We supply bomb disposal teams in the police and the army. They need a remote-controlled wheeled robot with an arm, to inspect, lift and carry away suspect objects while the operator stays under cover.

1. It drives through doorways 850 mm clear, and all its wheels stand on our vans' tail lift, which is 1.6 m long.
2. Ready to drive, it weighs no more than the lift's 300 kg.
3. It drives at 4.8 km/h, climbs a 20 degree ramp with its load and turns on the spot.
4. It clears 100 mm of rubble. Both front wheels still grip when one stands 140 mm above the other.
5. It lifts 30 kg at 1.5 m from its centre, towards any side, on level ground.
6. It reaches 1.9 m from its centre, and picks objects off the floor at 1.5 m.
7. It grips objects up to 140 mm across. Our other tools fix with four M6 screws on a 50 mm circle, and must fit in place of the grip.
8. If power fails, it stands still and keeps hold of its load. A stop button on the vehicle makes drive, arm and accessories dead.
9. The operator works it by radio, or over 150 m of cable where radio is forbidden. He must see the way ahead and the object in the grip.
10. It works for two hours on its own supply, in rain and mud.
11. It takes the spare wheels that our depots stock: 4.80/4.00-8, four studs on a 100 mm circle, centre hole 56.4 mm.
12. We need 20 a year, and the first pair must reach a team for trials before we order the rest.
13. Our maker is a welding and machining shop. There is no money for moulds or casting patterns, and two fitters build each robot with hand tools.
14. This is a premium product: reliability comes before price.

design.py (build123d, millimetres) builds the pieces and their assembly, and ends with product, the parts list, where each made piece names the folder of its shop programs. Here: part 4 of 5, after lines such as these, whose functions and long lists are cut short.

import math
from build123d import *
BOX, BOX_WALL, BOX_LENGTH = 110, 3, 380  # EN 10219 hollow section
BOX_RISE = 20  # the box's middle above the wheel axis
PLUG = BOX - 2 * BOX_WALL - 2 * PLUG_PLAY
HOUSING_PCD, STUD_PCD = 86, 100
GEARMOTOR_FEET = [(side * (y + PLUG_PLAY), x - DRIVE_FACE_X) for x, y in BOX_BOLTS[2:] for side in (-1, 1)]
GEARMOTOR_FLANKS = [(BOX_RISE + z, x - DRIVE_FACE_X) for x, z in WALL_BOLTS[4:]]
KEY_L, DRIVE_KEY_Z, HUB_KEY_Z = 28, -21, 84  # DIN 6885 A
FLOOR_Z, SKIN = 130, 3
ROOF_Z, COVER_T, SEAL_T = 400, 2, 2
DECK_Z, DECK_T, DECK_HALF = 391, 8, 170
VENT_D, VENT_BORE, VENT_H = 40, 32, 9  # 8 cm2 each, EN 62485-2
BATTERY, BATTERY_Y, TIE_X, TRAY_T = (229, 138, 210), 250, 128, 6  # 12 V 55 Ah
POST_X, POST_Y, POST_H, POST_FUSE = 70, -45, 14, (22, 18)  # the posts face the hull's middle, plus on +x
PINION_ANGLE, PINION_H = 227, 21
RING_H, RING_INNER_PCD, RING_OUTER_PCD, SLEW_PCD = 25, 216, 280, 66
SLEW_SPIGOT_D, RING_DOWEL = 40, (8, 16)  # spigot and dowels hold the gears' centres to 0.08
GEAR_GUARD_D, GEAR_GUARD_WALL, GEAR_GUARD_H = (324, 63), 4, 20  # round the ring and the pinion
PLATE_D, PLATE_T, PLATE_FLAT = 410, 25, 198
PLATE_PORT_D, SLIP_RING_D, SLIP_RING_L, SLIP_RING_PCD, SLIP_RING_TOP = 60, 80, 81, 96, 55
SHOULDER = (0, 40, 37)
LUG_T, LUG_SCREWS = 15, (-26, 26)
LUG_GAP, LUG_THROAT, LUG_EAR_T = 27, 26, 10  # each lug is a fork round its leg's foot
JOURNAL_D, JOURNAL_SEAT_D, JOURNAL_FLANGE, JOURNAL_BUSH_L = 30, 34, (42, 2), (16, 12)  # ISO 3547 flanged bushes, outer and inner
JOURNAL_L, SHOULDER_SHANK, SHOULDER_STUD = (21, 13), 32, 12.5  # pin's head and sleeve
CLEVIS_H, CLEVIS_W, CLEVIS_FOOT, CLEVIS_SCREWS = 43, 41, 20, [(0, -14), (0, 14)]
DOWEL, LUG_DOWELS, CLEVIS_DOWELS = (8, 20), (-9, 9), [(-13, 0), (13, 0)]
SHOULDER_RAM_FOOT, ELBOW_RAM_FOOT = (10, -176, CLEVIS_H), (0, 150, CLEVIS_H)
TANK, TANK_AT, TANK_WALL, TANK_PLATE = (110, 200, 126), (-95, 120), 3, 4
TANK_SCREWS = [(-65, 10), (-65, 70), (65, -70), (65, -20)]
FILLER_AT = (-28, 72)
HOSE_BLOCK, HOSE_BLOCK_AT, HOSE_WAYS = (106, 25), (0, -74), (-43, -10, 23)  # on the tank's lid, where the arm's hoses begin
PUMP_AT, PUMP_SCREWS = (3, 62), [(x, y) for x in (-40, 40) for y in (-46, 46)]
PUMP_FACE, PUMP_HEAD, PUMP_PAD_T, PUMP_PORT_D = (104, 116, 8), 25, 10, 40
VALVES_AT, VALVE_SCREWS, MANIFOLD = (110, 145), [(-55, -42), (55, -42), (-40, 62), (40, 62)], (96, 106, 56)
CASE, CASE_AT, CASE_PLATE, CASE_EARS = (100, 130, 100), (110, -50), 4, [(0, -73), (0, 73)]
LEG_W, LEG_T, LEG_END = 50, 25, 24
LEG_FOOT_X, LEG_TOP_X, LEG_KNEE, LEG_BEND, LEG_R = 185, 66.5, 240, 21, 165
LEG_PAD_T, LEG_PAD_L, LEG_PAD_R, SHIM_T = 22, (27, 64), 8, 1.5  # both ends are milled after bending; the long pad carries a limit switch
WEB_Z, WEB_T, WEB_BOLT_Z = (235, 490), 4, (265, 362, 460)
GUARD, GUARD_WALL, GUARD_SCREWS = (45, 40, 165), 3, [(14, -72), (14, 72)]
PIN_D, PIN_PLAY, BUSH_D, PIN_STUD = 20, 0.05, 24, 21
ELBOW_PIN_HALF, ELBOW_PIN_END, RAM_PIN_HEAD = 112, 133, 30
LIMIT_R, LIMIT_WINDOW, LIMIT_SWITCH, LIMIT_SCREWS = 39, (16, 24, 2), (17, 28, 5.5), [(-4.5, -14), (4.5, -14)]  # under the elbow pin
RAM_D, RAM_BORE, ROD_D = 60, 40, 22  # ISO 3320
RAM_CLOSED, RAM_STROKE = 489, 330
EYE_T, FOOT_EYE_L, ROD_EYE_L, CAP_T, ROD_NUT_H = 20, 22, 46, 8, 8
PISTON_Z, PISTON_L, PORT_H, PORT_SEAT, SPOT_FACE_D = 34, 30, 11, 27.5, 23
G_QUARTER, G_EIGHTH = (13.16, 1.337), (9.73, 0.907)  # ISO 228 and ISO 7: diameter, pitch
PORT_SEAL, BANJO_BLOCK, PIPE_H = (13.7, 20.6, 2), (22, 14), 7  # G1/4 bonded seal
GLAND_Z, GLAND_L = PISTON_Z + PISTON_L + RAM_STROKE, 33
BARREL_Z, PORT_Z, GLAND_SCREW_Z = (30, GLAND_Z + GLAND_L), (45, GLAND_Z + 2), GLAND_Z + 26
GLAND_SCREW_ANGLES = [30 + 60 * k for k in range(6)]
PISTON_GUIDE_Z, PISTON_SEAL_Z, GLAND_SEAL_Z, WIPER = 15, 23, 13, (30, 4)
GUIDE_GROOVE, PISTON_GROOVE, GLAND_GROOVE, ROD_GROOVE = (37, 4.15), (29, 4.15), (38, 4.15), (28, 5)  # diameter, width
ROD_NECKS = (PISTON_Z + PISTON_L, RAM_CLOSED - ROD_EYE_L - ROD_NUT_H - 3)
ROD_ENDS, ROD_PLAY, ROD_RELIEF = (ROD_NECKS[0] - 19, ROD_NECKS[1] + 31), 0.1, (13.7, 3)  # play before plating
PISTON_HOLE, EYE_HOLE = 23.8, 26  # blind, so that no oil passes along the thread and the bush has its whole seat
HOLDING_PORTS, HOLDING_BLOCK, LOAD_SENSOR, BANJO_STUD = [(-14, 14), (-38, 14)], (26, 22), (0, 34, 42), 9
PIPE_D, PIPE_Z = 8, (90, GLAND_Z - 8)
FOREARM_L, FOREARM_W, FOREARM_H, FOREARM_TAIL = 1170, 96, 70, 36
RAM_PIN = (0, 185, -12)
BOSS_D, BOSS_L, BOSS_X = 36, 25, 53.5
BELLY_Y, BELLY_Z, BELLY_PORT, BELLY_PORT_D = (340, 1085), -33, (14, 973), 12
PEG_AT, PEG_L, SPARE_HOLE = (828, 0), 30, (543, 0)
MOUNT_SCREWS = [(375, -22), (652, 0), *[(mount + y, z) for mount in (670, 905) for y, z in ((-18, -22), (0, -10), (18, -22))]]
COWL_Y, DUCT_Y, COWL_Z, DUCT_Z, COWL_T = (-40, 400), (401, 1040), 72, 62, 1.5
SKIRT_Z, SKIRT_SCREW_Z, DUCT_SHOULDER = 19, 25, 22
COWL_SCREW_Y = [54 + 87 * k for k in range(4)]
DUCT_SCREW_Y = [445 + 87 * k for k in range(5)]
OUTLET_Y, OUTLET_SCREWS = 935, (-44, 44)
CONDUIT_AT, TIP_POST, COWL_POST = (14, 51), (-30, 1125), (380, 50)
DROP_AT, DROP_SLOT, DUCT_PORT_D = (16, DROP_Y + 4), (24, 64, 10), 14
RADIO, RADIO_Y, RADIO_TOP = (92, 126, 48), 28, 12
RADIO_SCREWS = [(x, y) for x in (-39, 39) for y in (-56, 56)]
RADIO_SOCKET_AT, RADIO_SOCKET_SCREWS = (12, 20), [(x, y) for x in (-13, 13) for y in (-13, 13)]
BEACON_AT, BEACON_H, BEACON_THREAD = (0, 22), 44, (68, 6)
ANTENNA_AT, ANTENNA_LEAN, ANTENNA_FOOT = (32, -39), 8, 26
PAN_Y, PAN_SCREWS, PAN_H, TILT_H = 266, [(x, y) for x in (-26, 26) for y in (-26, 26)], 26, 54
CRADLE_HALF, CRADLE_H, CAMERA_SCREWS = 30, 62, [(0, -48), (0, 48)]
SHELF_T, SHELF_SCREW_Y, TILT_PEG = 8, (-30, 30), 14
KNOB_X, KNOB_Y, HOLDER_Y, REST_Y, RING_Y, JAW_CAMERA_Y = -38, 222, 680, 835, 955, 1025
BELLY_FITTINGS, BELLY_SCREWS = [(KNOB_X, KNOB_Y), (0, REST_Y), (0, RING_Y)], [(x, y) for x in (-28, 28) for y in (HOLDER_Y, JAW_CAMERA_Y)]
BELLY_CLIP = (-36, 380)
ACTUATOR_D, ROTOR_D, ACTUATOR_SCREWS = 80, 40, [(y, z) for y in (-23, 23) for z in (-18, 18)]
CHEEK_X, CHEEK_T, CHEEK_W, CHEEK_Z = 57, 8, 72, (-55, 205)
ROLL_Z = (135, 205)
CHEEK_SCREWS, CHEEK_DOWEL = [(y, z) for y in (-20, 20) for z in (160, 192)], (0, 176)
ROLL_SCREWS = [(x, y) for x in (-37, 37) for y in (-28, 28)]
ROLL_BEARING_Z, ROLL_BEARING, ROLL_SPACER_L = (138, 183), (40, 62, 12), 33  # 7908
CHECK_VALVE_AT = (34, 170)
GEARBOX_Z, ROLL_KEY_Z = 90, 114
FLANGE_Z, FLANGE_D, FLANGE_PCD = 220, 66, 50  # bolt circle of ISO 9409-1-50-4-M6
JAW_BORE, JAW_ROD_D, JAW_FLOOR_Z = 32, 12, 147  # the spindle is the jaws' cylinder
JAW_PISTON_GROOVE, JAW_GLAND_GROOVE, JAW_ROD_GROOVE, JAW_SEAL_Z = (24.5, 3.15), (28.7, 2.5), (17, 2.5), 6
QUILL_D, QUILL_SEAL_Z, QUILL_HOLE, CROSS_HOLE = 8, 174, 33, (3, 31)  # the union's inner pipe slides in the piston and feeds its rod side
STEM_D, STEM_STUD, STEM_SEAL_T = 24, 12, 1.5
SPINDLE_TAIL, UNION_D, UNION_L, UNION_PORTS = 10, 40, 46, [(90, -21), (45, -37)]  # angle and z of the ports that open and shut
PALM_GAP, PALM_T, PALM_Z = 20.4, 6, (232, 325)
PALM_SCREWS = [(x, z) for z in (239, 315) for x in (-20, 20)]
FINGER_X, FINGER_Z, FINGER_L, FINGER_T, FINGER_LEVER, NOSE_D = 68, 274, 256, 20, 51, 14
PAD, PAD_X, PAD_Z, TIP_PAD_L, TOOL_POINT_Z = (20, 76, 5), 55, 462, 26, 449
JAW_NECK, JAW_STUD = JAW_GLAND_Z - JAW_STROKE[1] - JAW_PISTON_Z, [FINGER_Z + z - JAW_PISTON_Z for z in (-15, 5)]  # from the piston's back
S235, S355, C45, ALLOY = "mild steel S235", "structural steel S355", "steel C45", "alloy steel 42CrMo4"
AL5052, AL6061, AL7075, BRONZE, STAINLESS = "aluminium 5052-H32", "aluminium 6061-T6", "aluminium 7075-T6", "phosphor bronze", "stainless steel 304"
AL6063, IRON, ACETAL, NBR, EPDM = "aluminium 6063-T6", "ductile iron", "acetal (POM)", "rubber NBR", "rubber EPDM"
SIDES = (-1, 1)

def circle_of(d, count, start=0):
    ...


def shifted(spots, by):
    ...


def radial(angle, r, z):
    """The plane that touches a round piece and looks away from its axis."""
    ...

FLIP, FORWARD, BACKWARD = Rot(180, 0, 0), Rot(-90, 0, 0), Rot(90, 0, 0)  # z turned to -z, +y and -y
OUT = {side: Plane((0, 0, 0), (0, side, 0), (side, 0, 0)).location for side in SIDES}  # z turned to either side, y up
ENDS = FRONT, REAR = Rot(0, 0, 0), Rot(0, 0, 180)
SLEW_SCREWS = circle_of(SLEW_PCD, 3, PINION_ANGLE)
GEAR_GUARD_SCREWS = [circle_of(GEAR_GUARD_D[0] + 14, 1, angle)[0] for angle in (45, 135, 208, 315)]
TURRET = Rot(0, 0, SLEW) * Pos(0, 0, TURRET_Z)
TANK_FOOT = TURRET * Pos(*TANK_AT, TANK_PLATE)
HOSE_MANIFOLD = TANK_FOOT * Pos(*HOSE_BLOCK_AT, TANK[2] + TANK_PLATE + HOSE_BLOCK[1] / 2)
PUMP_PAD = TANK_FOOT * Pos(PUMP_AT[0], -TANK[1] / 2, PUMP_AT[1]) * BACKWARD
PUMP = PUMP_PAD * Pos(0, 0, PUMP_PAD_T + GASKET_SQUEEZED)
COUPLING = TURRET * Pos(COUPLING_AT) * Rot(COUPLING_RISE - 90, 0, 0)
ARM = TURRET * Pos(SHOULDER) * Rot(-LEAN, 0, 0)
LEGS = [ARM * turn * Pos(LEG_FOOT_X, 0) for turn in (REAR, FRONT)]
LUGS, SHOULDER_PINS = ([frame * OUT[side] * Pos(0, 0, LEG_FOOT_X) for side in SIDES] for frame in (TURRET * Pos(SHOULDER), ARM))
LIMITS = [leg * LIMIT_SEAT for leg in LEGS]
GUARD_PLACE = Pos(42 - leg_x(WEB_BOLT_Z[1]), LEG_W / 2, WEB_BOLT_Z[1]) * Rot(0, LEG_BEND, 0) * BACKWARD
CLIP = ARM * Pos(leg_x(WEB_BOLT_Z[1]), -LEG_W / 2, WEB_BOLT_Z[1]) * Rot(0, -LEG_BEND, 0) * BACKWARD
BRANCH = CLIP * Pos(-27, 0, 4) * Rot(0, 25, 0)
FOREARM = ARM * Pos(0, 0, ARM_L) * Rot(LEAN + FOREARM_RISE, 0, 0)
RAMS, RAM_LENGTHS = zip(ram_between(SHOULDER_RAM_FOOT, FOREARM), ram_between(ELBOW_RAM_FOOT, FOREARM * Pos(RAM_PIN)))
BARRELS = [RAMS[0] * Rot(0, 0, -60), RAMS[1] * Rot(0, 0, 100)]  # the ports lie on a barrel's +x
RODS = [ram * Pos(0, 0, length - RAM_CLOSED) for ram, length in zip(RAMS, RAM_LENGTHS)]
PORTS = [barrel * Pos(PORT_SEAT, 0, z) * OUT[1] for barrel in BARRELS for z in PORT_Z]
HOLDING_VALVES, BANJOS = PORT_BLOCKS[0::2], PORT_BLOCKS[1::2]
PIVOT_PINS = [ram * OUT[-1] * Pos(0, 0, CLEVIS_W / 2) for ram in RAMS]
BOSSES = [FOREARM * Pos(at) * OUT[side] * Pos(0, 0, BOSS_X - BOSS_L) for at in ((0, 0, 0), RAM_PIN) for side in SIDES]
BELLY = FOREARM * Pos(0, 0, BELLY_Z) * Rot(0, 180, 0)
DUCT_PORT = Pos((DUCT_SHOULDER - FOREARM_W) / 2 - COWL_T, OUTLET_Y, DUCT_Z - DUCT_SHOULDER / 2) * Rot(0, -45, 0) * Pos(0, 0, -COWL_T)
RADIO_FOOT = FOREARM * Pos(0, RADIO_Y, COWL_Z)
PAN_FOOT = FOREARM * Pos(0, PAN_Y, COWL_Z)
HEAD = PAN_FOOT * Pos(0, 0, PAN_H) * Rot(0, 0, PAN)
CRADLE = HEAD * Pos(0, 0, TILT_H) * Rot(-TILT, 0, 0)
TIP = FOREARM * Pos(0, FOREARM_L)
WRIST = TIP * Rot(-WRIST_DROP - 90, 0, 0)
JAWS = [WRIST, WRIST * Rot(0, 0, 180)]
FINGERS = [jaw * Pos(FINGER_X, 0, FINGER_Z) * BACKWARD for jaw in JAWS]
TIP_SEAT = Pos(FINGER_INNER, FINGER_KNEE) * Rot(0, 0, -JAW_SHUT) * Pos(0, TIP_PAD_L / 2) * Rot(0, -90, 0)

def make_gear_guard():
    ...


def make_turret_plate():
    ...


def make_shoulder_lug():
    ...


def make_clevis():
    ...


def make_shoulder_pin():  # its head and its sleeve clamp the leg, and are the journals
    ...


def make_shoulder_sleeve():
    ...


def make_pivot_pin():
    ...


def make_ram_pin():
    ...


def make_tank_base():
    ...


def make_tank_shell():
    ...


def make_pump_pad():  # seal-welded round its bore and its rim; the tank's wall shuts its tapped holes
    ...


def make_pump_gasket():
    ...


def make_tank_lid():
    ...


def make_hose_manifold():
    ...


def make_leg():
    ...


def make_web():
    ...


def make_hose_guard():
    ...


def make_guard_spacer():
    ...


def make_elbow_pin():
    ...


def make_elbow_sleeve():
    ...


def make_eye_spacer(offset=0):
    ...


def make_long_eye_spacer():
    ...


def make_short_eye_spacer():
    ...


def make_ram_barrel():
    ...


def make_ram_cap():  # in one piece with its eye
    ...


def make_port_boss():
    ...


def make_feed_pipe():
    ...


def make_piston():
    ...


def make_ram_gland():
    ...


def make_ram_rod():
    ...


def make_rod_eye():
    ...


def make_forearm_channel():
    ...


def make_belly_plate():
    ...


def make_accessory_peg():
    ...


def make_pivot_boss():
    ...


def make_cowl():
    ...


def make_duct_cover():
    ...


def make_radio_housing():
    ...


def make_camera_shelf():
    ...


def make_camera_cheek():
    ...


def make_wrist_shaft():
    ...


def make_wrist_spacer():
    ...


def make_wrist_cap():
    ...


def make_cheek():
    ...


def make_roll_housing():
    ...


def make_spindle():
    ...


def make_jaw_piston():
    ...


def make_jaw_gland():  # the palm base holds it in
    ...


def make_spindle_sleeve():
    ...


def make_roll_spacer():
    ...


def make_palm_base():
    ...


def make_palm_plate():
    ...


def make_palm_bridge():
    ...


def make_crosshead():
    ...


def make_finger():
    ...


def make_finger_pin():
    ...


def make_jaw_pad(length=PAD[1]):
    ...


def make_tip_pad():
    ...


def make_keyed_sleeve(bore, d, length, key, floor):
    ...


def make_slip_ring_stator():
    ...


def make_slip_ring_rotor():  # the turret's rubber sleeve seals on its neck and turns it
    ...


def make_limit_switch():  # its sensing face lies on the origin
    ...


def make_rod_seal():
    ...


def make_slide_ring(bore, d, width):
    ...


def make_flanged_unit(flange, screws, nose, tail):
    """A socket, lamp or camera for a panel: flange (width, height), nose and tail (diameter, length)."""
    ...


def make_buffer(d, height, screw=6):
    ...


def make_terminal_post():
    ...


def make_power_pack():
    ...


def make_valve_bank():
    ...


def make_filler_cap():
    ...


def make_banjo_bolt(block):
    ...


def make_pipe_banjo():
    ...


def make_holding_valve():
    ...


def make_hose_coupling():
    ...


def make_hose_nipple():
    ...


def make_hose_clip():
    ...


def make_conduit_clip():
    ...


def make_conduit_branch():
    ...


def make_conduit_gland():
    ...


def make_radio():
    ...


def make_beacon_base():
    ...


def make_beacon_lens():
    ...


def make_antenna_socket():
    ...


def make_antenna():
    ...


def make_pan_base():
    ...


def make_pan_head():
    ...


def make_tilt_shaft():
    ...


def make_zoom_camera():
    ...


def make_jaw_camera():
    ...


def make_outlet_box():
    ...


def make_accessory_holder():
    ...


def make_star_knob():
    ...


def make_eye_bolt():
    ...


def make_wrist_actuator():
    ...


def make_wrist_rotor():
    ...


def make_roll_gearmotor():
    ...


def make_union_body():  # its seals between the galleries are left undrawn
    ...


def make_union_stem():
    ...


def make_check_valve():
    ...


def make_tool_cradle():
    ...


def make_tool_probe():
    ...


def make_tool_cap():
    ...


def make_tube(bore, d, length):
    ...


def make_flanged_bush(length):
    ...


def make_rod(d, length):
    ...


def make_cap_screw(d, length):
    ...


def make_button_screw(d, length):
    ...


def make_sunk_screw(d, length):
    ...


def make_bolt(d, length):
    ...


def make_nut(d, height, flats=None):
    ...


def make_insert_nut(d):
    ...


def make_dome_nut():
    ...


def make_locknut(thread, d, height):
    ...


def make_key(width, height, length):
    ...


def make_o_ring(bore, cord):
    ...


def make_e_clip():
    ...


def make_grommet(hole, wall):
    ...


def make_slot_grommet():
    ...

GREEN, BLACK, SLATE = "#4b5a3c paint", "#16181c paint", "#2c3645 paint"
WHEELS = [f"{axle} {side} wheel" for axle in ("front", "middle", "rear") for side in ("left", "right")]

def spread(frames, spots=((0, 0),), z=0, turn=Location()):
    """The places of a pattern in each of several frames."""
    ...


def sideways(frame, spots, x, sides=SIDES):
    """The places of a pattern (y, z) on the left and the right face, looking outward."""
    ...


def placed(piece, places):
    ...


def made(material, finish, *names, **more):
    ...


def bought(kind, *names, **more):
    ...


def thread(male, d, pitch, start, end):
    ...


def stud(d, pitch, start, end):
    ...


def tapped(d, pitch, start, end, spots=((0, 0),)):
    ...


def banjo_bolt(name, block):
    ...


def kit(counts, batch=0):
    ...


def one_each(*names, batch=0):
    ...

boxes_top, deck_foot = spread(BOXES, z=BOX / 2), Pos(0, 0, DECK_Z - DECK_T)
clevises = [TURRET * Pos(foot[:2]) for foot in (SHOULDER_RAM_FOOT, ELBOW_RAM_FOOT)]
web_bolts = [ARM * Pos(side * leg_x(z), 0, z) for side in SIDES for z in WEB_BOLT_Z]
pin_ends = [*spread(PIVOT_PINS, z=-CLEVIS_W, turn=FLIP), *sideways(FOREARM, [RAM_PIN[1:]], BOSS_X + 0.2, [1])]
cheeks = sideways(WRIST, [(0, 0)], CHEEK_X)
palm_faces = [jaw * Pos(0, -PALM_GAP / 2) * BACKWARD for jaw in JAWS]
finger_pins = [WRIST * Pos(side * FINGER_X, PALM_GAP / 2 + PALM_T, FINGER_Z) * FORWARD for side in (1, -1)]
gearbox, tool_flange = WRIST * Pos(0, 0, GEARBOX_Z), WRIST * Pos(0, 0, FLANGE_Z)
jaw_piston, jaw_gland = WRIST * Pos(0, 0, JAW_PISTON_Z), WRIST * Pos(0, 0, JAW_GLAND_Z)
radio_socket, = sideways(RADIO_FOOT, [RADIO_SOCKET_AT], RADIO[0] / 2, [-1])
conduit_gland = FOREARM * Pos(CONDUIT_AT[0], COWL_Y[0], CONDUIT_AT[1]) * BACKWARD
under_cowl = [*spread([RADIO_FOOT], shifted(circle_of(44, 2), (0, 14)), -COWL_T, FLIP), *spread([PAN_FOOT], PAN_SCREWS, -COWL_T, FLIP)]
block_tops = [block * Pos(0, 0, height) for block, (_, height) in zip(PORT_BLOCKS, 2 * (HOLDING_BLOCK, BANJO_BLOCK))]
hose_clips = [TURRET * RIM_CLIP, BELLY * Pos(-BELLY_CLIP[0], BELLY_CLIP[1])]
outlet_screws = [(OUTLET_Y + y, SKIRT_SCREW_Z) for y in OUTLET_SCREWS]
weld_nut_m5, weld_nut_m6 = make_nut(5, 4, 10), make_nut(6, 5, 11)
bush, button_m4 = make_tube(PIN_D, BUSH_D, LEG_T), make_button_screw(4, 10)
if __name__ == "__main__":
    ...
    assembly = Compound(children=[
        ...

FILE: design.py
        *placed(make_cap_screw(10, 25), spread([deck_foot], circle_of(RING_INNER_PCD, 12, 15), 0, FLIP)),  # Ring screw
        *placed(make_rod(*RING_DOWEL), spread([deck_foot], circle_of(RING_INNER_PCD, 2))),  # Ring dowel
        Pos(0, 0, DECK_Z) * make_slip_ring_stator(),  # Slip ring stator-1
        Pos(0, 0, DECK_Z) * make_slip_ring_rotor(),  # Slip ring rotor-1
        *placed(make_cap_screw(5, 12), spread([FRONT], circle_of(SLIP_RING_PCD, 4, 45), DECK_Z + 5)),  # Slip ring screw
        Pos(0, 0, DECK_Z) * make_gear_guard(),  # Gear guard-1
        *placed(make_button_screw(4, 25), spread([FRONT], GEAR_GUARD_SCREWS, DECK_Z + GEAR_GUARD_H)),  # Gear guard screw
        TURRET * make_turret_plate(),  # Turret plate-1
        TURRET * Pos(0, 0, -PLATE_T) * make_grommet(PLATE_PORT_D, PLATE_T),  # Turret grommet-1
        *placed(make_cap_screw(10, 30), spread([TURRET], circle_of(RING_OUTER_PCD, 12, 15), -11)),  # Turret screw
        *placed(make_shoulder_lug(), LUGS),  # Shoulder lug
        *placed(make_flanged_bush(JOURNAL_BUSH_L[0]), spread(LUGS, z=LUG_GAP / 2)),  # Shoulder bush
        *placed(make_flanged_bush(JOURNAL_BUSH_L[1]), spread(LUGS, z=-LUG_GAP / 2, turn=FLIP)),  # Inner bush
        *placed(make_cap_screw(10, 30), sideways(TURRET, [(SHOULDER[1] + y, -PLATE_T / 2) for y in LUG_SCREWS], PLATE_FLAT + LUG_T - 6)),  # Lug screw
        *placed(make_rod(*DOWEL), sideways(TURRET, [(SHOULDER[1] + y, -PLATE_T / 2) for y in LUG_DOWELS], PLATE_FLAT - DOWEL[1] / 2)),  # Lug dowel
        *placed(make_clevis(), clevises),  # Clevis
        *placed(make_cap_screw(12, 30), spread(clevises, CLEVIS_SCREWS, 13 - PLATE_T, FLIP)),  # Clevis screw
        *placed(make_rod(*DOWEL), spread(clevises, CLEVIS_DOWELS, -DOWEL[1] / 2)),  # Clevis dowel
        *placed(make_pivot_pin(), PIVOT_PINS),  # Pivot pin
        *placed(make_tube(17, 30, 3), pin_ends),  # Pin washer
        *placed(make_insert_nut(16), spread(pin_ends, z=3)),  # Pin nut
        TURRET * Pos(TANK_AT) * make_tank_base(),  # Tank base-1
        TANK_FOOT * make_tank_shell(),  # Tank shell-1
        TANK_FOOT * Pos(0, 0, TANK[2]) * make_tank_lid(),  # Tank lid-1
        TANK_FOOT * Pos(*FILLER_AT, TANK[2] + TANK_PLATE) * make_filler_cap(),  # Filler cap-1
        HOSE_MANIFOLD * make_hose_manifold(),  # Hose manifold-1
        *placed(make_hose_nipple(), spread([HOSE_MANIFOLD * BACKWARD, HOSE_MANIFOLD * FORWARD], [(x, 0) for x in HOSE_WAYS], HOSE_BLOCK[1] / 2)),  # Hose nipple
        *placed(make_hose_clip(), hose_clips),  # Hose clip
        *placed(make_button_screw(5, 10), spread(hose_clips, z=2)),  # Clip screw
        PUMP_PAD * make_pump_pad(),  # Pump pad-1
        PUMP_PAD * Pos(0, 0, PUMP_PAD_T) * make_pump_gasket(),  # Pump gasket-1
        PUMP * make_power_pack(),  # Power pack-1
        *placed(make_cap_screw(6, 35), spread([PUMP], PUMP_SCREWS, PUMP_HEAD)),  # Pump screw
        TURRET * Pos(VALVES_AT) * make_valve_bank(),  # Valve bank-1
        COUPLING * make_hose_coupling(),  # Hose coupling-1
        *placed(make_cap_screw(6, 16), spread([TURRET], shifted(TANK_SCREWS, TANK_AT) + shifted(VALVE_SCREWS, VALVES_AT) + shifted(CASE_EARS, CASE_AT), 4)),  # Mounting screw

        *placed(make_leg(), LEGS),  # Leg
        *placed(make_shoulder_pin(), SHOULDER_PINS),  # Shoulder pin
        *placed(make_shoulder_sleeve(), spread(SHOULDER_PINS, z=-LEG_PAD_T / 2, turn=FLIP)),  # Shoulder sleeve
        *placed(make_nut(16, ROD_NUT_H), spread(SHOULDER_PINS, z=-LEG_PAD_T / 2 - JOURNAL_L[1], turn=FLIP)),  # Shoulder nut
        *placed(make_limit_switch(), LIMITS),  # Limit switch
        *placed(make_sunk_screw(3, 12), spread(LIMITS, LIMIT_SCREWS, LIMIT_SWITCH[2])),  # Limit screw
        ARM * make_web(),  # Web-1
        *placed(make_bolt(8, 60), [bolt * Pos(0, LEG_W / 2 + WEB_T) * FORWARD for bolt in web_bolts]),  # Web bolt
        *placed(make_dome_nut(), [bolt * Pos(0, -LEG_W / 2 - 1.5 * (k == 4)) * BACKWARD for k, bolt in enumerate(web_bolts)]),  # Web nut
        ARM * GUARD_PLACE * Pos(0, 0, GUARD[1]) * FLIP * Rot(0, 0, -90) * make_hose_guard(),  # Hose guard-1
        *placed(make_guard_spacer(), spread([ARM * GUARD_PLACE], GUARD_SCREWS)),  # Guard spacer
        *placed(make_insert_nut(5), spread([ARM * GUARD_PLACE], GUARD_SCREWS, -WEB_T, FLIP)),  # Guard nut
        *placed(make_cap_screw(5, 55), spread([ARM * GUARD_PLACE], GUARD_SCREWS, GUARD[1])),  # Guard screw
        CLIP * make_conduit_clip(),  # Conduit clip-1
        BRANCH * make_conduit_branch(),  # Conduit branch-1
        FOREARM * OUT[1] * make_elbow_pin(),  # Elbow pin-1
        *placed(make_elbow_sleeve(), sideways(FOREARM, [(0, 0)], LEG_TOP_X + LEG_PAD_T / 2)),  # Elbow sleeve
        *placed(make_tube(17, 30, 3), sideways(FOREARM, [(0, 0)], ELBOW_PIN_HALF)),  # Elbow washer
        *placed(make_insert_nut(16), sideways(FOREARM, [(0, 0)], ELBOW_PIN_HALF + 3)),  # Elbow nut
        *placed(make_tube(PIN_D + 0.1, 28, SHIM_T), sideways(FOREARM, [(0, 0)], LEG_TOP_X - LEG_PAD_T / 2 - SHIM_T)),  # Elbow shim
        FOREARM * Pos(SHOULDER_RAM_FOOT[0] - LEG_T / 2 - 0.3, 0) * OUT[-1] * make_long_eye_spacer(),  # Long eye spacer-1
        FOREARM * Pos(SHOULDER_RAM_FOOT[0] + LEG_T / 2 + 0.3, 0) * OUT[1] * make_short_eye_spacer(),  # Short eye spacer-1
        *placed(make_ram_barrel(), BARRELS),  # Ram barrel
        *placed(make_ram_cap(), RAMS),  # Ram cap
        *placed(make_tube(PIN_D, BUSH_D, EYE_T), spread(RAMS, [(-EYE_T / 2, 0)], 0, OUT[1])),  # Foot bush
        *placed(make_port_boss(), PORTS),  # Port boss
        *placed(make_holding_valve(), HOLDING_VALVES),  # Holding valve
        *placed(make_pipe_banjo(), BANJOS),  # Banjo
        *placed(make_tube(*PORT_SEAL), spread(PORTS, z=PORT_H)),  # Port seal
        *placed(make_tube(*PORT_SEAL), block_tops),  # Bolt seal
        *placed(make_banjo_bolt(HOLDING_BLOCK[1]), spread(block_tops[0::2], z=PORT_SEAL[2])),  # Valve bolt
        *placed(make_banjo_bolt(BANJO_BLOCK[1]), spread(block_tops[1::2], z=PORT_SEAL[2])),  # Banjo bolt
        *placed(make_feed_pipe(), spread(BARRELS, [(PORT_SEAT + PORT_H + PORT_SEAL[2] + PIPE_H, 0)], PIPE_Z[0])),  # Feed pipe
        *placed(make_ram_gland(), spread(BARRELS, z=GLAND_Z)),  # Ram gland
        *placed(make_button_screw(6, 12), [barrel * radial(angle, RAM_D / 2, GLAND_SCREW_Z).location for barrel in BARRELS for angle in GLAND_SCREW_ANGLES]),  # Gland screw
        *placed(make_o_ring(GLAND_GROOVE[0], 3), spread(RAMS, z=GLAND_Z + GLAND_SEAL_Z)),  # Gland seal
        *placed(make_rod_seal(), spread(RAMS, z=GLAND_Z + GLAND_SEAL_Z)),  # Rod seal
        *placed(make_slide_ring(PISTON_GROOVE[0] - 0.6, RAM_BORE + 0.6, 3.9), spread(RODS, z=PISTON_Z + PISTON_SEAL_Z)),  # Piston seal
        *placed(make_slide_ring(GUIDE_GROOVE[0], RAM_BORE - 0.06, 4), spread(RODS, z=PISTON_Z + PISTON_GUIDE_Z)),  # Guide ring
        *placed(make_tube(ROD_D, *WIPER), spread(RAMS, z=BARREL_Z[1])),  # Rod wiper
        *placed(make_piston(), spread(RODS, z=PISTON_Z)),  # Piston
        *placed(make_ram_rod(), RODS),  # Ram rod
        *placed(make_nut(16, ROD_NUT_H), spread(RODS, z=RAM_CLOSED - ROD_EYE_L - ROD_NUT_H)),  # Rod nut
        *placed(make_rod_eye(), spread(RODS, z=RAM_CLOSED, turn=OUT[1])),  # Rod eye
        *placed(bush, spread(RODS, [(-LEG_T / 2, 0)], RAM_CLOSED, OUT[1])),  # Eye bush

        FOREARM * make_forearm_channel(),  # Forearm channel-1
        FOREARM * Pos(0, 0, BELLY_Z) * make_belly_plate(),  # Belly plate-1
        FOREARM * Pos(*BELLY_PORT, BELLY_Z) * make_grommet(BELLY_PORT_D, SKIN),  # Belly grommet-1
        FOREARM * Pos(*DROP_AT, FOREARM_H / 2 - SKIN) * make_slot_grommet(),  # Slot grommet-1
        FOREARM * DUCT_PORT * make_grommet(DUCT_PORT_D, COWL_T),  # Duct grommet-1
        *placed(weld_nut_m5, spread(sideways(FOREARM, MOUNT_SCREWS, FOREARM_W / 2 - SKIN, [-1]), turn=FLIP)),  # Side nut
        *placed(weld_nut_m6, [FOREARM * Pos(SKIN - FOREARM_W / 2, *PEG_AT) * OUT[1], FOREARM * Pos(*TIP_POST, FOREARM_H / 2 - SKIN) * FLIP]),  # Channel nut
        *placed(weld_nut_m5, spread([FOREARM], [*BELLY_SCREWS, BELLY_CLIP], BELLY_Z + SKIN)),  # Belly nut
        *placed(weld_nut_m6, spread([FOREARM], BELLY_FITTINGS, BELLY_Z + SKIN)),  # Fitting nut
        *placed(make_accessory_peg(), sideways(FOREARM, [PEG_AT], FOREARM_W / 2, [-1])),  # Accessory peg
        *placed(make_button_screw(6, 40), sideways(FOREARM, [PEG_AT], FOREARM_W / 2 + PEG_L, [-1])),  # Peg screw
        *placed(make_button_screw(5, 8), sideways(FOREARM, MOUNT_SCREWS, FOREARM_W / 2, [-1])),  # Accessory screw

        *placed(make_pivot_boss(), BOSSES),  # Pivot boss
        *placed(bush, BOSSES),  # Forearm bush
        *placed(make_ram_pin(), sideways(FOREARM, [RAM_PIN[1:]], BOSS_X, [-1])),  # Ram pin
        *placed(make_eye_spacer(), sideways(FOREARM, [RAM_PIN[1:]], LEG_T / 2 + 0.3)),  # Eye spacer
        FOREARM * make_cowl(),  # Cowl-1
        FOREARM * make_duct_cover(),  # Duct cover-1
        *placed(make_button_screw(3, 5), sideways(FOREARM, [(y, SKIRT_SCREW_Z) for y in COWL_SCREW_Y + DUCT_SCREW_Y], FOREARM_W / 2 + COWL_T)),  # Skirt screw
        *placed(make_button_screw(3, 5), sideways(FOREARM, outlet_screws, FOREARM_W / 2 + COWL_T, [1])),  # Skirt screw
        *placed(make_outlet_box(), sideways(FOREARM, [(OUTLET_Y, SKIRT_SCREW_Z)], FOREARM_W / 2 + COWL_T, [-1])),  # Outlet box
        *placed(make_cap_screw(3, 40), sideways(FOREARM, outlet_screws, FOREARM_W / 2 + COWL_T + 34, [-1])),  # Outlet screw
        conduit_gland * make_conduit_gland(),  # Conduit gland-1
        conduit_gland * Pos(0, 0, -COWL_T) * FLIP * make_nut(20, 4, 24),  # Conduit nut-1
        *placed(make_terminal_post(), [FOREARM * Pos(*TIP_POST, FOREARM_H / 2), *sideways(FOREARM, [COWL_POST], FOREARM_W / 2 + COWL_T, [-1])]),  # Terminal post
        *placed(make_nut(6, 5.2), sideways(FOREARM, [COWL_POST], FOREARM_W / 2 - 5.2, [-1])),  # Terminal nut
        RADIO_FOOT * make_radio_housing(),  # Radio housing-1
        *placed(make_button_screw(6, 60), spread([RADIO_FOOT], RADIO_SCREWS, RADIO[2])),  # Radio screw
        *placed(make_insert_nut(6), spread([RADIO_FOOT], RADIO_SCREWS, -COWL_T, FLIP)),  # Radio nut
        RADIO_FOOT * Pos(0, 14) * make_radio(),  # Radio-1
        radio_socket * make_flanged_unit((34, 34), RADIO_SOCKET_SCREWS, (21, 22), (16, 8)),  # Radio socket-1
        *placed(make_button_screw(3, 8), spread([radio_socket], RADIO_SOCKET_SCREWS, 3)),  # Radio socket screw
        *placed(button_m4, under_cowl),  # Cowl screw
        RADIO_FOOT * Pos(*BEACON_AT, RADIO[2]) * make_beacon_base(),  # Beacon base-1
        RADIO_FOOT * Pos(*BEACON_AT, RADIO[2] + BEACON_H) * make_beacon_lens(),  # Beacon lens-1
        RADIO_FOOT * Pos(*ANTENNA_AT, RADIO[2]) * make_antenna_socket(),  # Antenna socket-1
        RADIO_FOOT * Pos(*ANTENNA_AT, RADIO[2] + ANTENNA_FOOT) * make_antenna(),  # Antenna-1
        PAN_FOOT * make_pan_base(),  # Pan base-1
        HEAD * make_pan_head(),  # Pan head-1
        CRADLE * make_tilt_shaft(),  # Tilt shaft-1
        CRADLE * Pos(0, 0, CRADLE_H - SHELF_T) * make_camera_shelf(),  # Camera shelf-1
        *placed(make_camera_cheek(), sideways(CRADLE, [(0, 0)], CRADLE_HALF)),  # Camera cheek
        *placed(make_button_screw(3, 8), sideways(CRADLE, [(y, CRADLE_H - SHELF_T / 2) for y in SHELF_SCREW_Y], CRADLE_HALF + COVER_T)),  # Shelf screw
        *placed(make_button_screw(8, 16), sideways(CRADLE, [(0, 0)], CRADLE_HALF + COVER_T)),  # Tilt screw
        *placed(button_m4, sideways(CRADLE, [(0, TILT_PEG)], CRADLE_HALF + COVER_T)),  # Cradle screw
        CRADLE * Pos(0, 0, CRADLE_H) * make_zoom_camera(),  # Zoom camera-1
        *placed(make_button_screw(4, 16), spread([CRADLE], CAMERA_SCREWS, CRADLE_H - SHELF_T, FLIP)),  # Camera screw
        BELLY * Pos(-KNOB_X, KNOB_Y) * make_star_knob(),  # Star knob-1
        BELLY * Pos(0, HOLDER_Y) * make_accessory_holder(),  # Accessory holder-1
        BELLY * Pos(0, REST_Y) * make_buffer(20, 8),  # Arm buffer-1
        BELLY * Pos(0, RING_Y) * make_eye_bolt(),  # Eye bolt-1
        BELLY * Pos(0, JAW_CAMERA_Y) * make_jaw_camera(),  # Jaw camera-1
        *placed(make_cap_screw(5, 12), spread([BELLY], BELLY_SCREWS, 5)),  # Belly screw
        TIP * make_wrist_actuator(),  # Wrist actuator-1
        *placed(make_button_screw(6, 12), sideways(TIP, ACTUATOR_SCREWS, FOREARM_W / 2)),  # Actuator screw

        WRIST * make_wrist_rotor(),  # Wrist rotor-1
        WRIST * OUT[1] * make_wrist_shaft(),  # Wrist shaft-1
        *placed(make_wrist_spacer(), sideways(WRIST, [(0, 0)], FOREARM_W / 2 - SKIN + 0.2)),  # Wrist spacer
        *placed(make_cheek(), cheeks),  # Cheek
        *placed(make_wrist_cap(), spread(cheeks, z=CHEEK_T)),  # Wrist cap
        *placed(make_button_screw(8, 20), spread(cheeks, z=CHEEK_T + 4)),  # Wrist screw
        *placed(make_sunk_screw(6, 20), spread(cheeks, CHEEK_SCREWS, CHEEK_T)),  # Cheek screw
        *placed(make_rod(8, 16), spread(cheeks, [CHEEK_DOWEL], CHEEK_T - 16)),  # Cheek dowel
        WRIST * make_roll_housing(),  # Roll housing-1
        *placed(make_tube(ROLL_BEARING[0], 48, ROLL_BEARING[2]), [WRIST * Pos(0, 0, z) for z in ROLL_BEARING_Z]),  # Roll bearing inner
        *placed(make_tube(48.1, *ROLL_BEARING[1:]), [WRIST * Pos(0, 0, z) for z in ROLL_BEARING_Z]),  # Roll bearing outer
        WRIST * Pos(0, 0, ROLL_BEARING_Z[0] + ROLL_BEARING[2]) * make_roll_spacer(),  # Roll spacer-1
        WRIST * Pos(0, 0, ROLL_BEARING_Z[0] + ROLL_BEARING[2]) * make_spindle_sleeve(),  # Spindle sleeve-1
        WRIST * Pos(0, 0, ROLL_Z[1] - 7.5) * make_tube(45, 55, 7),  # Roll seal-1
        WRIST * make_spindle(),  # Spindle-1
        WRIST * Pos(11, 0, ROLL_KEY_Z) * make_key(8, 7, KEY_L),  # Roll key-1
        gearbox * make_roll_gearmotor(),  # Roll gearmotor-1
        gearbox * make_keyed_sleeve(30.05, 45, ROLL_BEARING_Z[0] - GEARBOX_Z, 8, 18.3),  # Roll gearmotor output-1
        *placed(make_cap_screw(5, 55), spread([gearbox], ROLL_SCREWS, 0, FLIP)),  # Roll screw
        gearbox * FLIP * make_locknut(30, 45, 7),  # Spindle nut-1
        gearbox * make_union_body(),  # Union body-1
        gearbox * make_union_stem(),  # Union stem-1
        *placed(button_m4, spread([gearbox], circle_of(68, 2), -3, FLIP)),  # Union screw
        WRIST * Pos(CHECK_VALVE_AT[0], CHEEK_W / 2, CHECK_VALVE_AT[1]) * FORWARD * make_check_valve(),  # Check valve-1
        gearbox * Pos(0, 0, -SPINDLE_TAIL - STEM_SEAL_T) * make_tube(16.7, STEM_D, STEM_SEAL_T),  # Stem washer-1
        WRIST * Pos(0, 0, QUILL_SEAL_Z) * make_o_ring(5.5, 1.5),  # Quill seal-1
        jaw_piston * make_jaw_piston(),  # Jaw piston-1
        jaw_piston * Pos(0, 0, JAW_SEAL_Z) * make_slide_ring(JAW_PISTON_GROOVE[0] - 0.5, JAW_BORE + 0.5, 2.9),  # Jaw piston seal-1
        jaw_gland * make_jaw_gland(),  # Jaw gland-1
        jaw_gland * Pos(0, 0, JAW_SEAL_Z) * make_o_ring(28.5, 2),  # Jaw gland seal-1
        jaw_gland * Pos(0, 0, JAW_SEAL_Z) * make_slide_ring(JAW_ROD_D - 0.5, JAW_ROD_GROOVE[0] + 0.4, 2.1),  # Jaw rod seal-1
        tool_flange * make_palm_base(),  # Palm base-1
        *placed(make_rod(5, 16), spread([tool_flange], circle_of(FLANGE_PCD, 1, 90), -6)),  # Flange dowel
        *placed(make_cap_screw(6, 12), spread([tool_flange], circle_of(FLANGE_PCD, 4, 45), 5)),  # Flange screw
        *placed(make_palm_plate(), palm_faces),  # Palm plate
        WRIST * Pos(0, 0, PALM_SCREWS[2][1]) * BACKWARD * make_palm_bridge(),  # Palm bridge-1
        *placed(make_button_screw(6, 14), spread(palm_faces, PALM_SCREWS, PALM_T)),  # Palm screw
        WRIST * Pos(0, 0, FINGER_Z) * BACKWARD * make_crosshead(),  # Crosshead-1
        *placed(make_finger(), FINGERS),  # Finger
        *placed(make_tube(12, 16, FINGER_T), spread(FINGERS, z=-FINGER_T / 2)),  # Finger bush
        *placed(make_finger_pin(), finger_pins),  # Finger pin
        *placed(make_e_clip(), spread(finger_pins, z=-PALM_GAP - 2 * PALM_T - 1.35)),  # Finger clip
        *placed(make_jaw_pad(), [jaw * Pos(PAD_X, 0, PAD_Z) * OUT[1] for jaw in JAWS]),  # Jaw pad
        *placed(make_tip_pad(), [finger * TIP_SEAT for finger in FINGERS]),  # Tip pad
        WRIST * make_tool_cradle(),  # Tool cradle-1
        WRIST * make_tool_probe(),  # Tool probe-1
        WRIST * make_tool_cap(),  # Tool cap-1
    ])

    WHEEL_DRIVE = "DC gear motor 24 V 450 W, 47:1, with hollow output, spring-applied brake, Hall encoder and plugged flying lead"
    SLEW_MOTOR = "self-locking worm gear motor 24 V 200 W, 200:1, multi-turn encoder"
    ROLL_MOTOR = "self-locking worm gear motor 24 V 60 W, 375:1, with hollow output, encoder"
    WHEEL = "pneumatic wheel 4.80/4.00-8, lugged tyre on a steel rim, 4 x 100"
    RING = "sealed four-point slewing ring bearing 190 x 318 x 25, 104 teeth of module 3"
    PAN_TILT = "pan-tilt servo unit 24 V 12 W, worm gearmotors with encoders and drivers"
    VANE = "hydraulic vane actuator 180 degrees, 200 Nm at 100 bar, with holding valve"
    UNION = "dual-flow hydraulic rotary union M16 x 1.5 with inner pipe"
    SLIP_RING = "sealed flanged slip ring, 2 x 60 A and 24 x 5 A"
    TOOL = "slender accessory tool in its cradle, inert"
    ROLL_BALLS = "angular-contact ball bearing 7908, 40 x 62 x 12"

    product = {
        "name": "Six-wheeled bomb disposal robot",
        "yearly": 20,
        "pieces": {
            **made(S235, GREEN, "Floor", "Hull side", "End plate", "Ledge", "Battery tray", "Deck rail", "Axle box", "Mast socket",
                   "Tank base", "Tank shell", "Tank lid", "Hose manifold", "Pump pad", "Floor pad", "Deck sill", "Forearm channel", "Belly plate"),
            **made(S355, GREEN, "Stop bar", "Deck", "Trunnion", "Shoulder lug", "Clevis", "Pivot boss"),
            **made(S355, SLATE, "Ram barrel", "Ram cap", "Port boss"),
            **made(S235, "zinc steel", "Battery bar", "Feed pipe"),
            **made(S235, SLATE, "Tether eye"),
            **made(AL5052, GREEN, "Front cover", "Rear cover", "Hood", "Hood panel", "Hood back", "Web", "Cowl"),
            **made(AL5052, "#8f9d8e paint", "Duct cover"),
            **made(AL5052, BLACK, "Camera shelf", "Camera cheek"),
            **made(AL5052, SLATE, "Case base", "Case lid"),
            **made(AL6063, SLATE, "Case wall", "Hose guard"),
            **made(AL6061, GREEN, "Turret plate", "Leg", "Elbow sleeve", "Radio housing", "Cheek"),
            **made(AL6061, BLACK, "Bearing housing", "Roll housing", "Palm base", "Palm plate", "Palm bridge"),
            **made(AL6061, "aluminium", "Pivot housing", "Bearing spacer", "Roll spacer", "Spindle sleeve", "Guard spacer"),
            **made(AL7075, BLACK, "Hub"),
            **made(AL7075, "aluminium", "Finger"),
            **made(BRONZE, "bronze", "Pivot bush", "Jaw gland"),
            **made(BRONZE, "bronze", "Crosshead", threads=[thread(False, 8, 1.25, (0, -15, 0), (0, 15, 0))]),
            **made(ACETAL, "black plastic", "Eye spacer", "Long eye spacer", "Short eye spacer", "Wrist spacer", "Gear guard"),
            **made(STAINLESS, "stainless steel", "Shaft sleeve", "Thrust washer", "Wrist cap", "Finger pin", "Accessory peg"),
            **made(ALLOY, "zinc steel", "Wheel shaft", "Pivot pin", "Ram pin", "Elbow pin", "Wrist shaft", "Spindle", "Shoulder pin", "Shoulder sleeve"),
            **made(ALLOY, "chrome", "Jaw piston", threads=stud(8, 1.25, *JAW_STUD)),
            **made(ALLOY, "blackened steel", "Pinion"),
            **made(IRON, SLATE, "Ram gland"),
            **made(IRON, "cast iron", "Piston", threads=tapped(16, 1.5, PISTON_L, PISTON_L - PISTON_HOLE)),
            **made(C45, "chrome", "Ram rod", threads=[stud(16, 1.5, neck, end)[0] for neck, end in zip(ROD_NECKS, ROD_ENDS)]),
            **made(C45, "zinc steel", "Rod eye", threads=[thread(False, 16, 1.5, (0, -ROD_EYE_L, 0), (0, EYE_HOLE - ROD_EYE_L, 0))]),
            **made(NBR, "black rubber", "Jaw pad", "Tip pad", "Pump gasket"),
            **made(EPDM, "black rubber", "Case gasket"),
            **bought(WHEEL, "Tyre", material="rubber", finish="#2b2c2f rubber", grams=2900),
            **bought(WHEEL, "Rim", material=S235, finish="#b9c2cc paint", grams=1600),
            **bought(WHEEL_DRIVE, "Wheel gearmotor", finish=BLACK, grams=5200, threads=tapped(8, 1.25, 0, -16, circle_of(HOUSING_PCD, 4, 45))
                     + [thread(False, 10, 1.5, (x, BOX_RISE + BOX / 2 - BOX_WALL, z), (x, BOX_RISE + BOX / 2 - BOX_WALL - 20, z)) for x, z in GEARMOTOR_FEET]
                     + [thread(False, 8, 1.25, (side * PLUG / 2, y, z), (side * (PLUG / 2 - 14), y, z)) for side in SIDES for y, z in GEARMOTOR_FLANKS]),
            **bought(WHEEL_DRIVE, "Wheel gearmotor output", finish="steel", grams=230),
            **bought(SLEW_MOTOR, "Slew gearmotor", finish=BLACK, grams=3200, threads=tapped(6, 1, 0, -15, SLEW_SCREWS)),
            **bought(SLEW_MOTOR, "Slew gearmotor output", finish="steel", grams=240, threads=tapped(8, 1.25, PINION_H - 4.3, PINION_H - 22.3)),
            **bought(RING, "Slewing ring inner", finish="blackened steel", grams=3200, threads=tapped(10, 1.5, 0, RING_H - 3, circle_of(RING_INNER_PCD, 12, 15))),
            **bought(RING, "Slewing ring outer", finish="blackened steel", grams=4200, threads=tapped(10, 1.5, RING_H, 3, circle_of(RING_OUTER_PCD, 12, 15))),
            **bought(ROLL_MOTOR, "Roll gearmotor", finish=BLACK, grams=1100, threads=tapped(4, 0.7, 0, 10, circle_of(68, 2))),
            **bought(ROLL_MOTOR, "Roll gearmotor output", finish="steel", grams=300),
            **bought(VANE, "Wrist actuator", finish=BLACK, grams=1800,
                     threads=[thread(False, 6, 1, (side * (FOREARM_W / 2 - SKIN), y, z), (side * (FOREARM_W / 2 - SKIN - 12), y, z)) for side in SIDES for y, z in ACTUATOR_SCREWS]),
            **bought(VANE, "Wrist rotor", finish="steel", grams=440),
            **bought(SLIP_RING, "Slip ring stator", finish="aluminium", grams=700),
            **bought(SLIP_RING, "Slip ring rotor", finish="aluminium", grams=600),
            **bought(UNION, "Union body", finish=BLACK, grams=120),
            **bought(UNION, "Union stem", finish="steel", grams=150, threads=stud(16, 1.5, -SPINDLE_TAIL, STEM_STUD - SPINDLE_TAIL)),
            **bought(PAN_TILT, "Pan base", finish=BLACK, grams=250, threads=tapped(4, 0.7, 0, 10.5, PAN_SCREWS)),
            **bought(PAN_TILT, "Pan head", finish=BLACK, grams=650),
            **bought(PAN_TILT, "Tilt shaft", finish=BLACK, grams=150,
                     threads=[thread(False, d, pitch, (side * CRADLE_HALF, 0, z), (side * (CRADLE_HALF - depth), 0, z)) for side in SIDES for d, pitch, z, depth in ((8, 1.25, 0, 18), (4, 0.7, TILT_PEG, 11))]),
            **bought(ROLL_BALLS, "Roll bearing inner", "Roll bearing outer", finish="steel", grams=55),
            **bought("LED beacon 24 V 3 W", "Beacon base", finish="#6d7a68 plastic", grams=120, threads=stud(16, 1.5, 0, -RADIO_TOP) + stud(BEACON_THREAD[0], 2, BEACON_H, BEACON_H + BEACON_THREAD[1])),
            **bought("screw-on red lens, 74 mm", "Beacon lens", finish="#e0142c plastic", grams=40, threads=tapped(BEACON_THREAD[0], 2, 0, BEACON_THREAD[1] + 3)),
            **bought(TOOL, "Tool cradle", finish="black plastic", grams=1200, prop=True),
            **bought(TOOL, "Tool probe", finish="#a39ca0 paint", grams=1200, prop=True),
            **bought(TOOL, "Tool cap", finish="#17a9b0 plastic", grams=20, prop=True),
            **bought("sealed lead-acid battery 12 V 55 Ah", "Battery", finish="dark grey plastic", grams=17500,
                     threads=tapped(6, 1, BATTERY[2] + POST_H, BATTERY[2] + POST_H - 12, [(POST_X, POST_Y)])),
            **bought("insulated battery terminal fuse 250 A, 58 V, on an M6 stud", "Terminal fuse", finish="#e0142c plastic", grams=30, threads=stud(6, 1, 0, -9)),
            **bought("split cable cleat for 10 mm, nylon", "Cable cleat", material="PA6", finish="black plastic"),
            **bought("sealed relay box 24 V: arming relay, five outlet relays and six self-resetting 5 A breakers", "Relay box", finish="black plastic", grams=220),
            **bought("sealed flat inductive switch 24 V 10 mA, PNP, 3.5 mm range, 17 x 28 x 5.5", "Limit switch", finish="black plastic", grams=8),
            **bought("duckbill drain grommet for a 12 mm hole, NBR", "Drain valve", material=NBR, finish="black rubber"),
            **bought("stainless flame gauze 80 x 15", "Vent gauze", finish="blackened steel", grams=2),
            **bought("four-channel motor amplifier 24 V, 4 x 35 A, with brake outputs, current sensing and keyed sockets", "Drive amplifier", finish="aluminium", grams=700),
            **bought("main contactor 24 V 200 A", "Contactor", finish="black plastic", grams=450),
            **bought("DC converter 24 V to 12 V 60 W with video and lamp switch", "Converter", finish="aluminium", grams=250),
            **bought("fuse block 32 V with battery isolator, 200 A main fuse, five ways and minus bar", "Fuse block", finish="black plastic", grams=200),
            **bought("bolt-down fuse holder with 60 A fuse, 32 V", "Pump fuse", finish="black plastic", grams=60),
            **bought("DC battery charger, 40 to 60 V in, 24 V 7 A out", "Tether charger", finish="aluminium", grams=500),
            **bought("line modem 12 V 2 W for video and RS-485 over twisted pairs", "Line modem", finish="aluminium", grams=150),
            **bought("sealed two-axis tilt sensor 24 V 0.5 W, RS-485", "Tilt sensor", finish="black plastic", grams=25),
            **bought("capped enclosure vent M40 x 1.5 with flame gauze", "Hull vent", finish="#4b5a3c plastic", grams=20, threads=stud(VENT_D, 1.5, 0, -15)),
            **bought("gland nut M40 x 1.5", "Vent nut", finish="black plastic", grams=6, threads=tapped(VENT_D, 1.5, 0, 5)),
            **bought("membrane breather plug M10 x 1", "Case vent", finish="stainless steel", grams=5, threads=stud(10, 1, 0, -5)),
            **bought("grease nipple M6, DIN 71412 A", "Grease nipple", finish="zinc steel", grams=3, threads=stud(6, 1, 0, -5.5)),
            **bought("in-line hydraulic hose coupling G1/8", "Hose coupling", finish="brass", grams=70),
            **bought("hydraulic power pack 24 V 800 W, 3.6 l/min at 100 bar, with relay, speed controller, 120 bar relief valve, filter, pressure and temperature sensors", "Power pack",
                     finish="#1c2536 paint", grams=7200),
            **bought("bank of four proportional 4/3 hydraulic valves 24 V 12 W on a manifold", "Valve bank", finish=SLATE, grams=3200),
            **bought("filler breather M16 x 1.5", "Filler cap", finish="zinc steel", grams=40, threads=stud(16, 1.5, 0, -8)),
            **bought("dual load-holding valve for a G1/4 banjo bolt, with a 5 V pressure sensor on each chamber", "Holding valve", finish=SLATE, grams=260),
            **banjo_bolt("Valve bolt", HOLDING_BLOCK[1]),
            **banjo_bolt("Banjo bolt", BANJO_BLOCK[1]),
            **bought("bonded sealing washer G1/4, 13.7 x 20.6 x 2, steel with an NBR lip", "Port seal", "Bolt seal", material=S235, finish="zinc steel"),
            **bought("hose nipple R1/8, taper thread", "Hose nipple", finish="brass", grams=15, threads=stud(*G_EIGHTH, 0, -8)),
            **bought("rubber-lined P-clip 6 mm", "Hose clip", finish="stainless steel", grams=5),
            **bought("banjo fitting G1/4 for 8 mm pipe", "Banjo", finish=SLATE, grams=60),
            **bought("pilot-operated check valve, stud mounted", "Check valve", finish=BLACK, grams=180, threads=stud(10, 1.5, 0, -9)),
            **bought("sealed zoom camera 12 V 5 W", "Zoom camera", finish="#1d2a33 paint", grams=520, threads=tapped(4, 0.7, 0, 11, CAMERA_SCREWS)),
            **bought("sealed panel camera 12 V 2 W", "Driving camera", finish=BLACK, grams=90),
            **bought("sealed camera on a foot 12 V 2 W", "Jaw camera", finish=BLACK, grams=160),
            **bought("LED panel lamp 12 V 5 W", "Lamp", finish="white plastic", grams=30),
            **bought("flanged socket for tether and mains supply, with cap", "Tether socket", finish=BLACK, grams=70),
            **bought("flanged accessory socket with cap", "Accessory socket", finish="zinc steel", grams=25),
            **bought("flanged 12-pole connector 24 V 5 A, socket and plug", "Radio socket", finish="black plastic", grams=30),
            **bought("flanged charging inlet 24 V with cap", "Charging inlet", finish=GREEN, grams=80),
            **bought("latching emergency stop switch, 22 mm, 40 mm mushroom", "Stop switch", finish="#e0142c plastic", grams=60, threads=stud(22, 1, 0, -12)),
            **bought("key switch 24 V 5 A, 22 mm", "Key switch", finish="zinc steel", grams=50, threads=stud(22, 1, 0, -12)),
            **bought("panel nut M22 x 1", "Switch nut", finish="black plastic", grams=4, threads=tapped(22, 1, 0, 5)),
            **bought("accessory outlet box with three sockets", "Outlet box", finish="#1d2a33 paint", grams=180),
            **bought("data and video radio 24 V 8 W", "Radio", finish="aluminium", grams=150, threads=tapped(4, 0.7, 0, 11, circle_of(44, 2))),
            **bought("whip antenna on a swivel foot", "Antenna", finish="#232b38 plastic", grams=110, threads=tapped(16, 1, 0, 11)),
            **bought("bulkhead antenna socket", "Antenna socket", finish="chrome", grams=50, threads=stud(12, 1.75, 0, -RADIO_TOP) + stud(16, 1, ANTENNA_FOOT, ANTENNA_FOOT + 9)),
            **bought("conduit gland M20 x 1.5", "Conduit gland", finish="black plastic", grams=20, threads=stud(20, 1.5, 0, -9)),
            **bought("gland nut M20 x 1.5", "Conduit nut", finish="black plastic", grams=4, threads=tapped(20, 1.5, 0, 4)),
            **bought("moulded harness junction with three plugs", "Conduit branch", finish="#232b38 plastic", grams=90),
            **bought("insulated accessory terminal post M6", "Terminal post", finish="#e0142c plastic", grams=8, threads=stud(6, 1, 0, -8)),
            **bought("P-clip 24 mm", "Conduit clip", finish="stainless steel", grams=25),
            **bought("over-centre draw latch clip", "Latch", finish=SLATE, grams=50),
            **bought("self-adhesive EPDM foam sealing strip 9 x 3", "Cover seal", material="foam", finish="black rubber", grams=15),
            **bought("rubber buffer 60 x 15 on an M10 stud", "Axle buffer", finish="black rubber", grams=100, threads=stud(10, 1.5, 0, -8)),
            **bought("rubber buffer 20 x 8 on an M6 stud", "Arm buffer", finish="black rubber", grams=10, threads=stud(6, 1, 0, -8)),
            **bought("accessory clamp with star knob, M6", "Star knob", finish="black plastic", grams=60, threads=stud(6, 1, 0, -8)),
            **bought("accessory holder with quick-release pin", "Accessory holder", finish=BLACK, grams=140),
            **bought("eye bolt M6", "Eye bolt", finish="blackened steel", grams=30, threads=stud(6, 1, 0, -8)),
            **bought("metal-cased rod wiper 22 x 30 x 4, polyurethane", "Rod wiper", material="TPU", finish="black rubber", grams=4),
            **bought("U-cup rod seal 22 x 28 x 4.5, NBR 90", "Rod seal", material=NBR, finish="black rubber"),
            **bought("compact piston seal 40 x 29 x 3.9, PTFE-faced NBR", "Piston seal", material=NBR, finish="black rubber"),
            **bought("compact piston seal 32 x 24.5 x 2.9, PTFE-faced NBR", "Jaw piston seal", material=NBR, finish="black rubber"),
            **bought("compact rod seal 12 x 17 x 2.1, PTFE-faced NBR", "Jaw rod seal", material=NBR, finish="black rubber"),
            **bought("split guide ring 40 x 37 x 4, PTFE strip", "Guide ring", material="PTFE", finish="brown plastic", flexible=True),
            **bought("copper sealing washer 16.7 x 24 x 1.5", "Stem washer", material="copper", finish="copper"),
            **bought("V-ring lip seal V-60A, NBR", "Pivot seal", material=NBR, finish="black rubber"),
            **bought("rubber grommet for a 12 mm hole", "Belly grommet", material=EPDM, finish="black rubber"),
            **bought("rubber grommet for a 14 mm hole", "Duct grommet", material=EPDM, finish="black rubber"),
            **bought("oval rubber grommet for a 24 x 64 slot", "Slot grommet", material=EPDM, finish="black rubber"),
            **bought("rubber grommet for a 32 mm hole", "Box grommet", material=EPDM, finish="black rubber"),
            **bought("rubber grommet sleeve for a 60 mm hole", "Turret grommet", material=EPDM, finish="black rubber"),
            **bought("lip seal 32 x 45 x 7 NBR", "Wheel seal", material=NBR, finish="black rubber", grams=10),
            **bought("lip seal 45 x 55 x 7 NBR", "Roll seal", material=NBR, finish="black rubber", grams=10),
            **bought("sintered bronze bush 20 x 24 x 25, ISO 2795", "Eye bush", "Forearm bush", material="sintered bronze", finish="bronze"),
            **bought("flanged PTFE-lined bronze bush 30 x 34 x 16, ISO 3547", "Shoulder bush", material=BRONZE, finish="bronze"),
            **bought("flanged PTFE-lined bronze bush 30 x 34 x 12, ISO 3547", "Inner bush", material=BRONZE, finish="bronze"),
            **bought("shim washer 20 x 28 x 1.5, DIN 988", "Elbow shim", material=STAINLESS, finish="stainless steel"),
            **bought("sintered bronze bush 20 x 24 x 20, ISO 2795", "Foot bush", material="sintered bronze", finish="bronze"),
            **bought("sintered bronze bush 12 x 16 x 20, ISO 2795", "Finger bush", material="sintered bronze", finish="bronze"),
            **bought("parallel key DIN 6885 A 8 x 7 x 28", "Hub key", "Roll key", material=C45, finish="steel"),
            **bought("parallel key DIN 6885 A 6 x 6 x 28", "Drive key", material=C45, finish="steel"),
            **bought("parallel key DIN 6885 B 6 x 6 x 16", "Pinion key", material=C45, finish="steel"),
            **bought("self-locking shaft nut KM7, M35 x 1.5", "Trunnion nut", material=C45, finish="steel", threads=tapped(35, 1.5, 0, 8)),
            **bought("self-locking shaft nut KM6, M30 x 1.5", "Spindle nut", material=C45, finish="steel", threads=tapped(30, 1.5, 0, 7)),
            **bought("large washer 8.4 x 24 x 2, DIN 9021", "Pinion washer", material=S235, finish="zinc steel"),
            **bought("BEARING 6205", "Wheel bearing inner", "Wheel bearing outer"),
            **bought("ORING 38x3", "Gland seal", material=NBR),
            **bought("ORING 28.5x2", "Jaw gland seal", material=NBR),
            **bought("ORING 5.5x1.5", "Quill seal", material=NBR),
            **bought("GLAND M16", "Case gland", finish="black plastic"),
            **bought("STANDOFF M3x10", "Standoff"),
            **bought("ROD M6x230", "Battery tie"),
            **bought("ROD M10x30", "Wheel stud"),
            **bought("ISO2338 8x16", "Cheek dowel", "Ring dowel"),
            **bought("ISO2338 8x20", "Lug dowel", "Clevis dowel"),
            **bought("ISO2338 5x16", "Flange dowel"),
            **bought("DIN6799 10", "Finger clip"),
            **bought("DIN1587 M8", "Web nut"),
            **bought("ISO4032 M6", "Terminal nut"),
            **bought("ISO4035 M16x1.5", "Rod nut", finish="blackened steel"),
            **bought("ISO4035 M16x1.5", "Shoulder nut", finish="zinc steel"),
            **bought("ISO10511 M3", "Inlet nut", "Tether eye nut", "Hood nut"),
            **bought("ISO7040 M5", "Guard nut"),
            **bought("ISO7040 M6", "Battery nut", "Radio nut"),
            **bought("ISO7040 M10", "Wheel nut"),
            **bought("nylon-insert nut M16, DIN 985", "Elbow nut", "Pin nut", material=C45, finish="zinc steel", threads=tapped(16, 2, 0, 16)),
            **bought("nylon-insert nut M20, DIN 985", "Hub nut", material=C45, finish="zinc steel", threads=tapped(20, 2.5, 0, 20)),
            **bought("weld nut M5, DIN 929", "Side nut", "Belly nut", material=S235, finish=GREEN, threads=tapped(5, 0.8, 0, 4)),
            **bought("weld nut M6, DIN 929", "Channel nut", "Fitting nut", material=S235, finish=GREEN, threads=tapped(6, 1, 0, 5)),
            **bought("ISO7089 M8", "Wall washer"),
            **bought("ISO7089 M10", "Drive washer", finish=GREEN),
            **bought("ISO7089 M16", "Pin washer", "Elbow washer", finish="zinc steel"),
            **bought("ISO7089 M20", "Hub washer"),
            **bought("ISO4017 M8x16", "Wall bolt"),
            **bought("ISO4017 M8x60", "Web bolt"),
            **bought("ISO4017 M10x20", "Drive bolt", finish=GREEN),
            **bought("ISO4762 M3x40", "Outlet screw"),
            **bought("ISO4762 M5x12", "Belly screw", "Slip ring screw"),
            **bought("ISO4762 M5x30", "Cleat screw"),
            **bought("ISO4762 M5x55", "Roll screw", "Guard screw"),
            **bought("ISO4762 M6x10", "Hull box screw"),
            **bought("ISO4762 M6x12", "Flange screw", "Floor screw", "End screw"),
            **bought("ISO4762 M6x16", "Mounting screw"),
            **bought("ISO4762 M6x35", "Pump screw", finish="zinc steel"),
            **bought("ISO4762 M8x20", "Deck screw", "Housing screw"),
            **bought("ISO4762 M10x25", "Ring screw"),
            **bought("ISO4762 M10x30", "Turret screw", "Lug screw", finish="zinc steel"),
            **bought("ISO4762 M12x30", "Clevis screw"),
            **bought("ISO7380 M3x6", "Board screw", finish="stainless steel"),
            **bought("ISO7380 M3x8", "Panel screw", "Shelf screw", "Latch screw", "Hood screw", "Radio socket screw", finish="stainless steel"),
            **bought("ISO7380 M3x5", "Skirt screw", finish="stainless steel"),
            **bought("ISO7380 M3x10", "Inlet screw", "Tether eye screw", finish="stainless steel"),
            **bought("ISO7380 M4x8", "Short sensor screw", finish="stainless steel"),
            **bought("ISO7380 M4x10", "Cowl screw", "Cradle screw", "Union screw", finish="stainless steel"),
            **bought("ISO7380 M4x16", "Camera screw", finish="stainless steel"),
            **bought("ISO7380 M4x12", "Lid screw", "Sensor screw", finish="stainless steel"),
            **bought("ISO7380 M4x25", "Gear guard screw"),
            **bought("ISO7380 M5x8", "Accessory screw", finish="stainless steel"),
            **bought("ISO7380 M5x10", "Clip screw", finish="stainless steel"),
            **bought("ISO7380 M6x60", "Radio screw", finish="stainless steel"),
            **bought("ISO7380 M6x40", "Peg screw", finish="stainless steel"),
            **bought("ISO7380 M6x14", "Palm screw", finish="stainless steel"),
            **bought("ISO7380 M6x12", "Gland screw", "Actuator screw"),
            **bought("ISO7380 M8x16", "Pinion screw", "Tilt screw", finish="stainless steel"),
            **bought("ISO7380 M8x20", "Wrist screw", finish="stainless steel"),
            **bought("ISO7380 M8x20", "Pivot screw"),
            **bought("ISO10642 M3x12", "Limit screw", finish="stainless steel"),
            **bought("ISO10642 M4x12", "Case base screw"),
            **bought("ISO10642 M6x20", "Slew screw"),
            **bought("ISO10642 M6x20", "Cheek screw", finish=GREEN),
            **made("FR4", "green", "Controller board"),
        },
        "bodies": {
            "hull": [],
            **{axle: one_each("Trunnion", "Thrust washer", "Trunnion nut", batch=k) + ["Mast socket-1"] * k
               + kit({"Axle box": 1, "Drive bolt": 4, "Drive washer": 4, "Wall bolt": 8, "Wall washer": 8,
                      "Wheel gearmotor": 2, "Bearing housing": 2, "Housing screw": 8, "Wheel bearing outer": 4, "Bearing spacer": 2, "Wheel seal": 2}, 2 * k)
               for k, axle in enumerate(("front axle", "rear axle"))},
            **{wheel: one_each("Wheel gearmotor output", "Wheel shaft", "Drive key", "Hub key", "Hub", "Hub washer", "Hub nut", "Rim", "Tyre", batch=k)
               + kit({"Wheel bearing inner": 2, "Shaft sleeve": 2, "Wheel stud": 4, "Wheel nut": 4}, k) for k, wheel in enumerate(WHEELS)},
            "pinion": one_each("Slew gearmotor output", "Pinion", "Pinion key", "Pinion washer", "Pinion screw"),
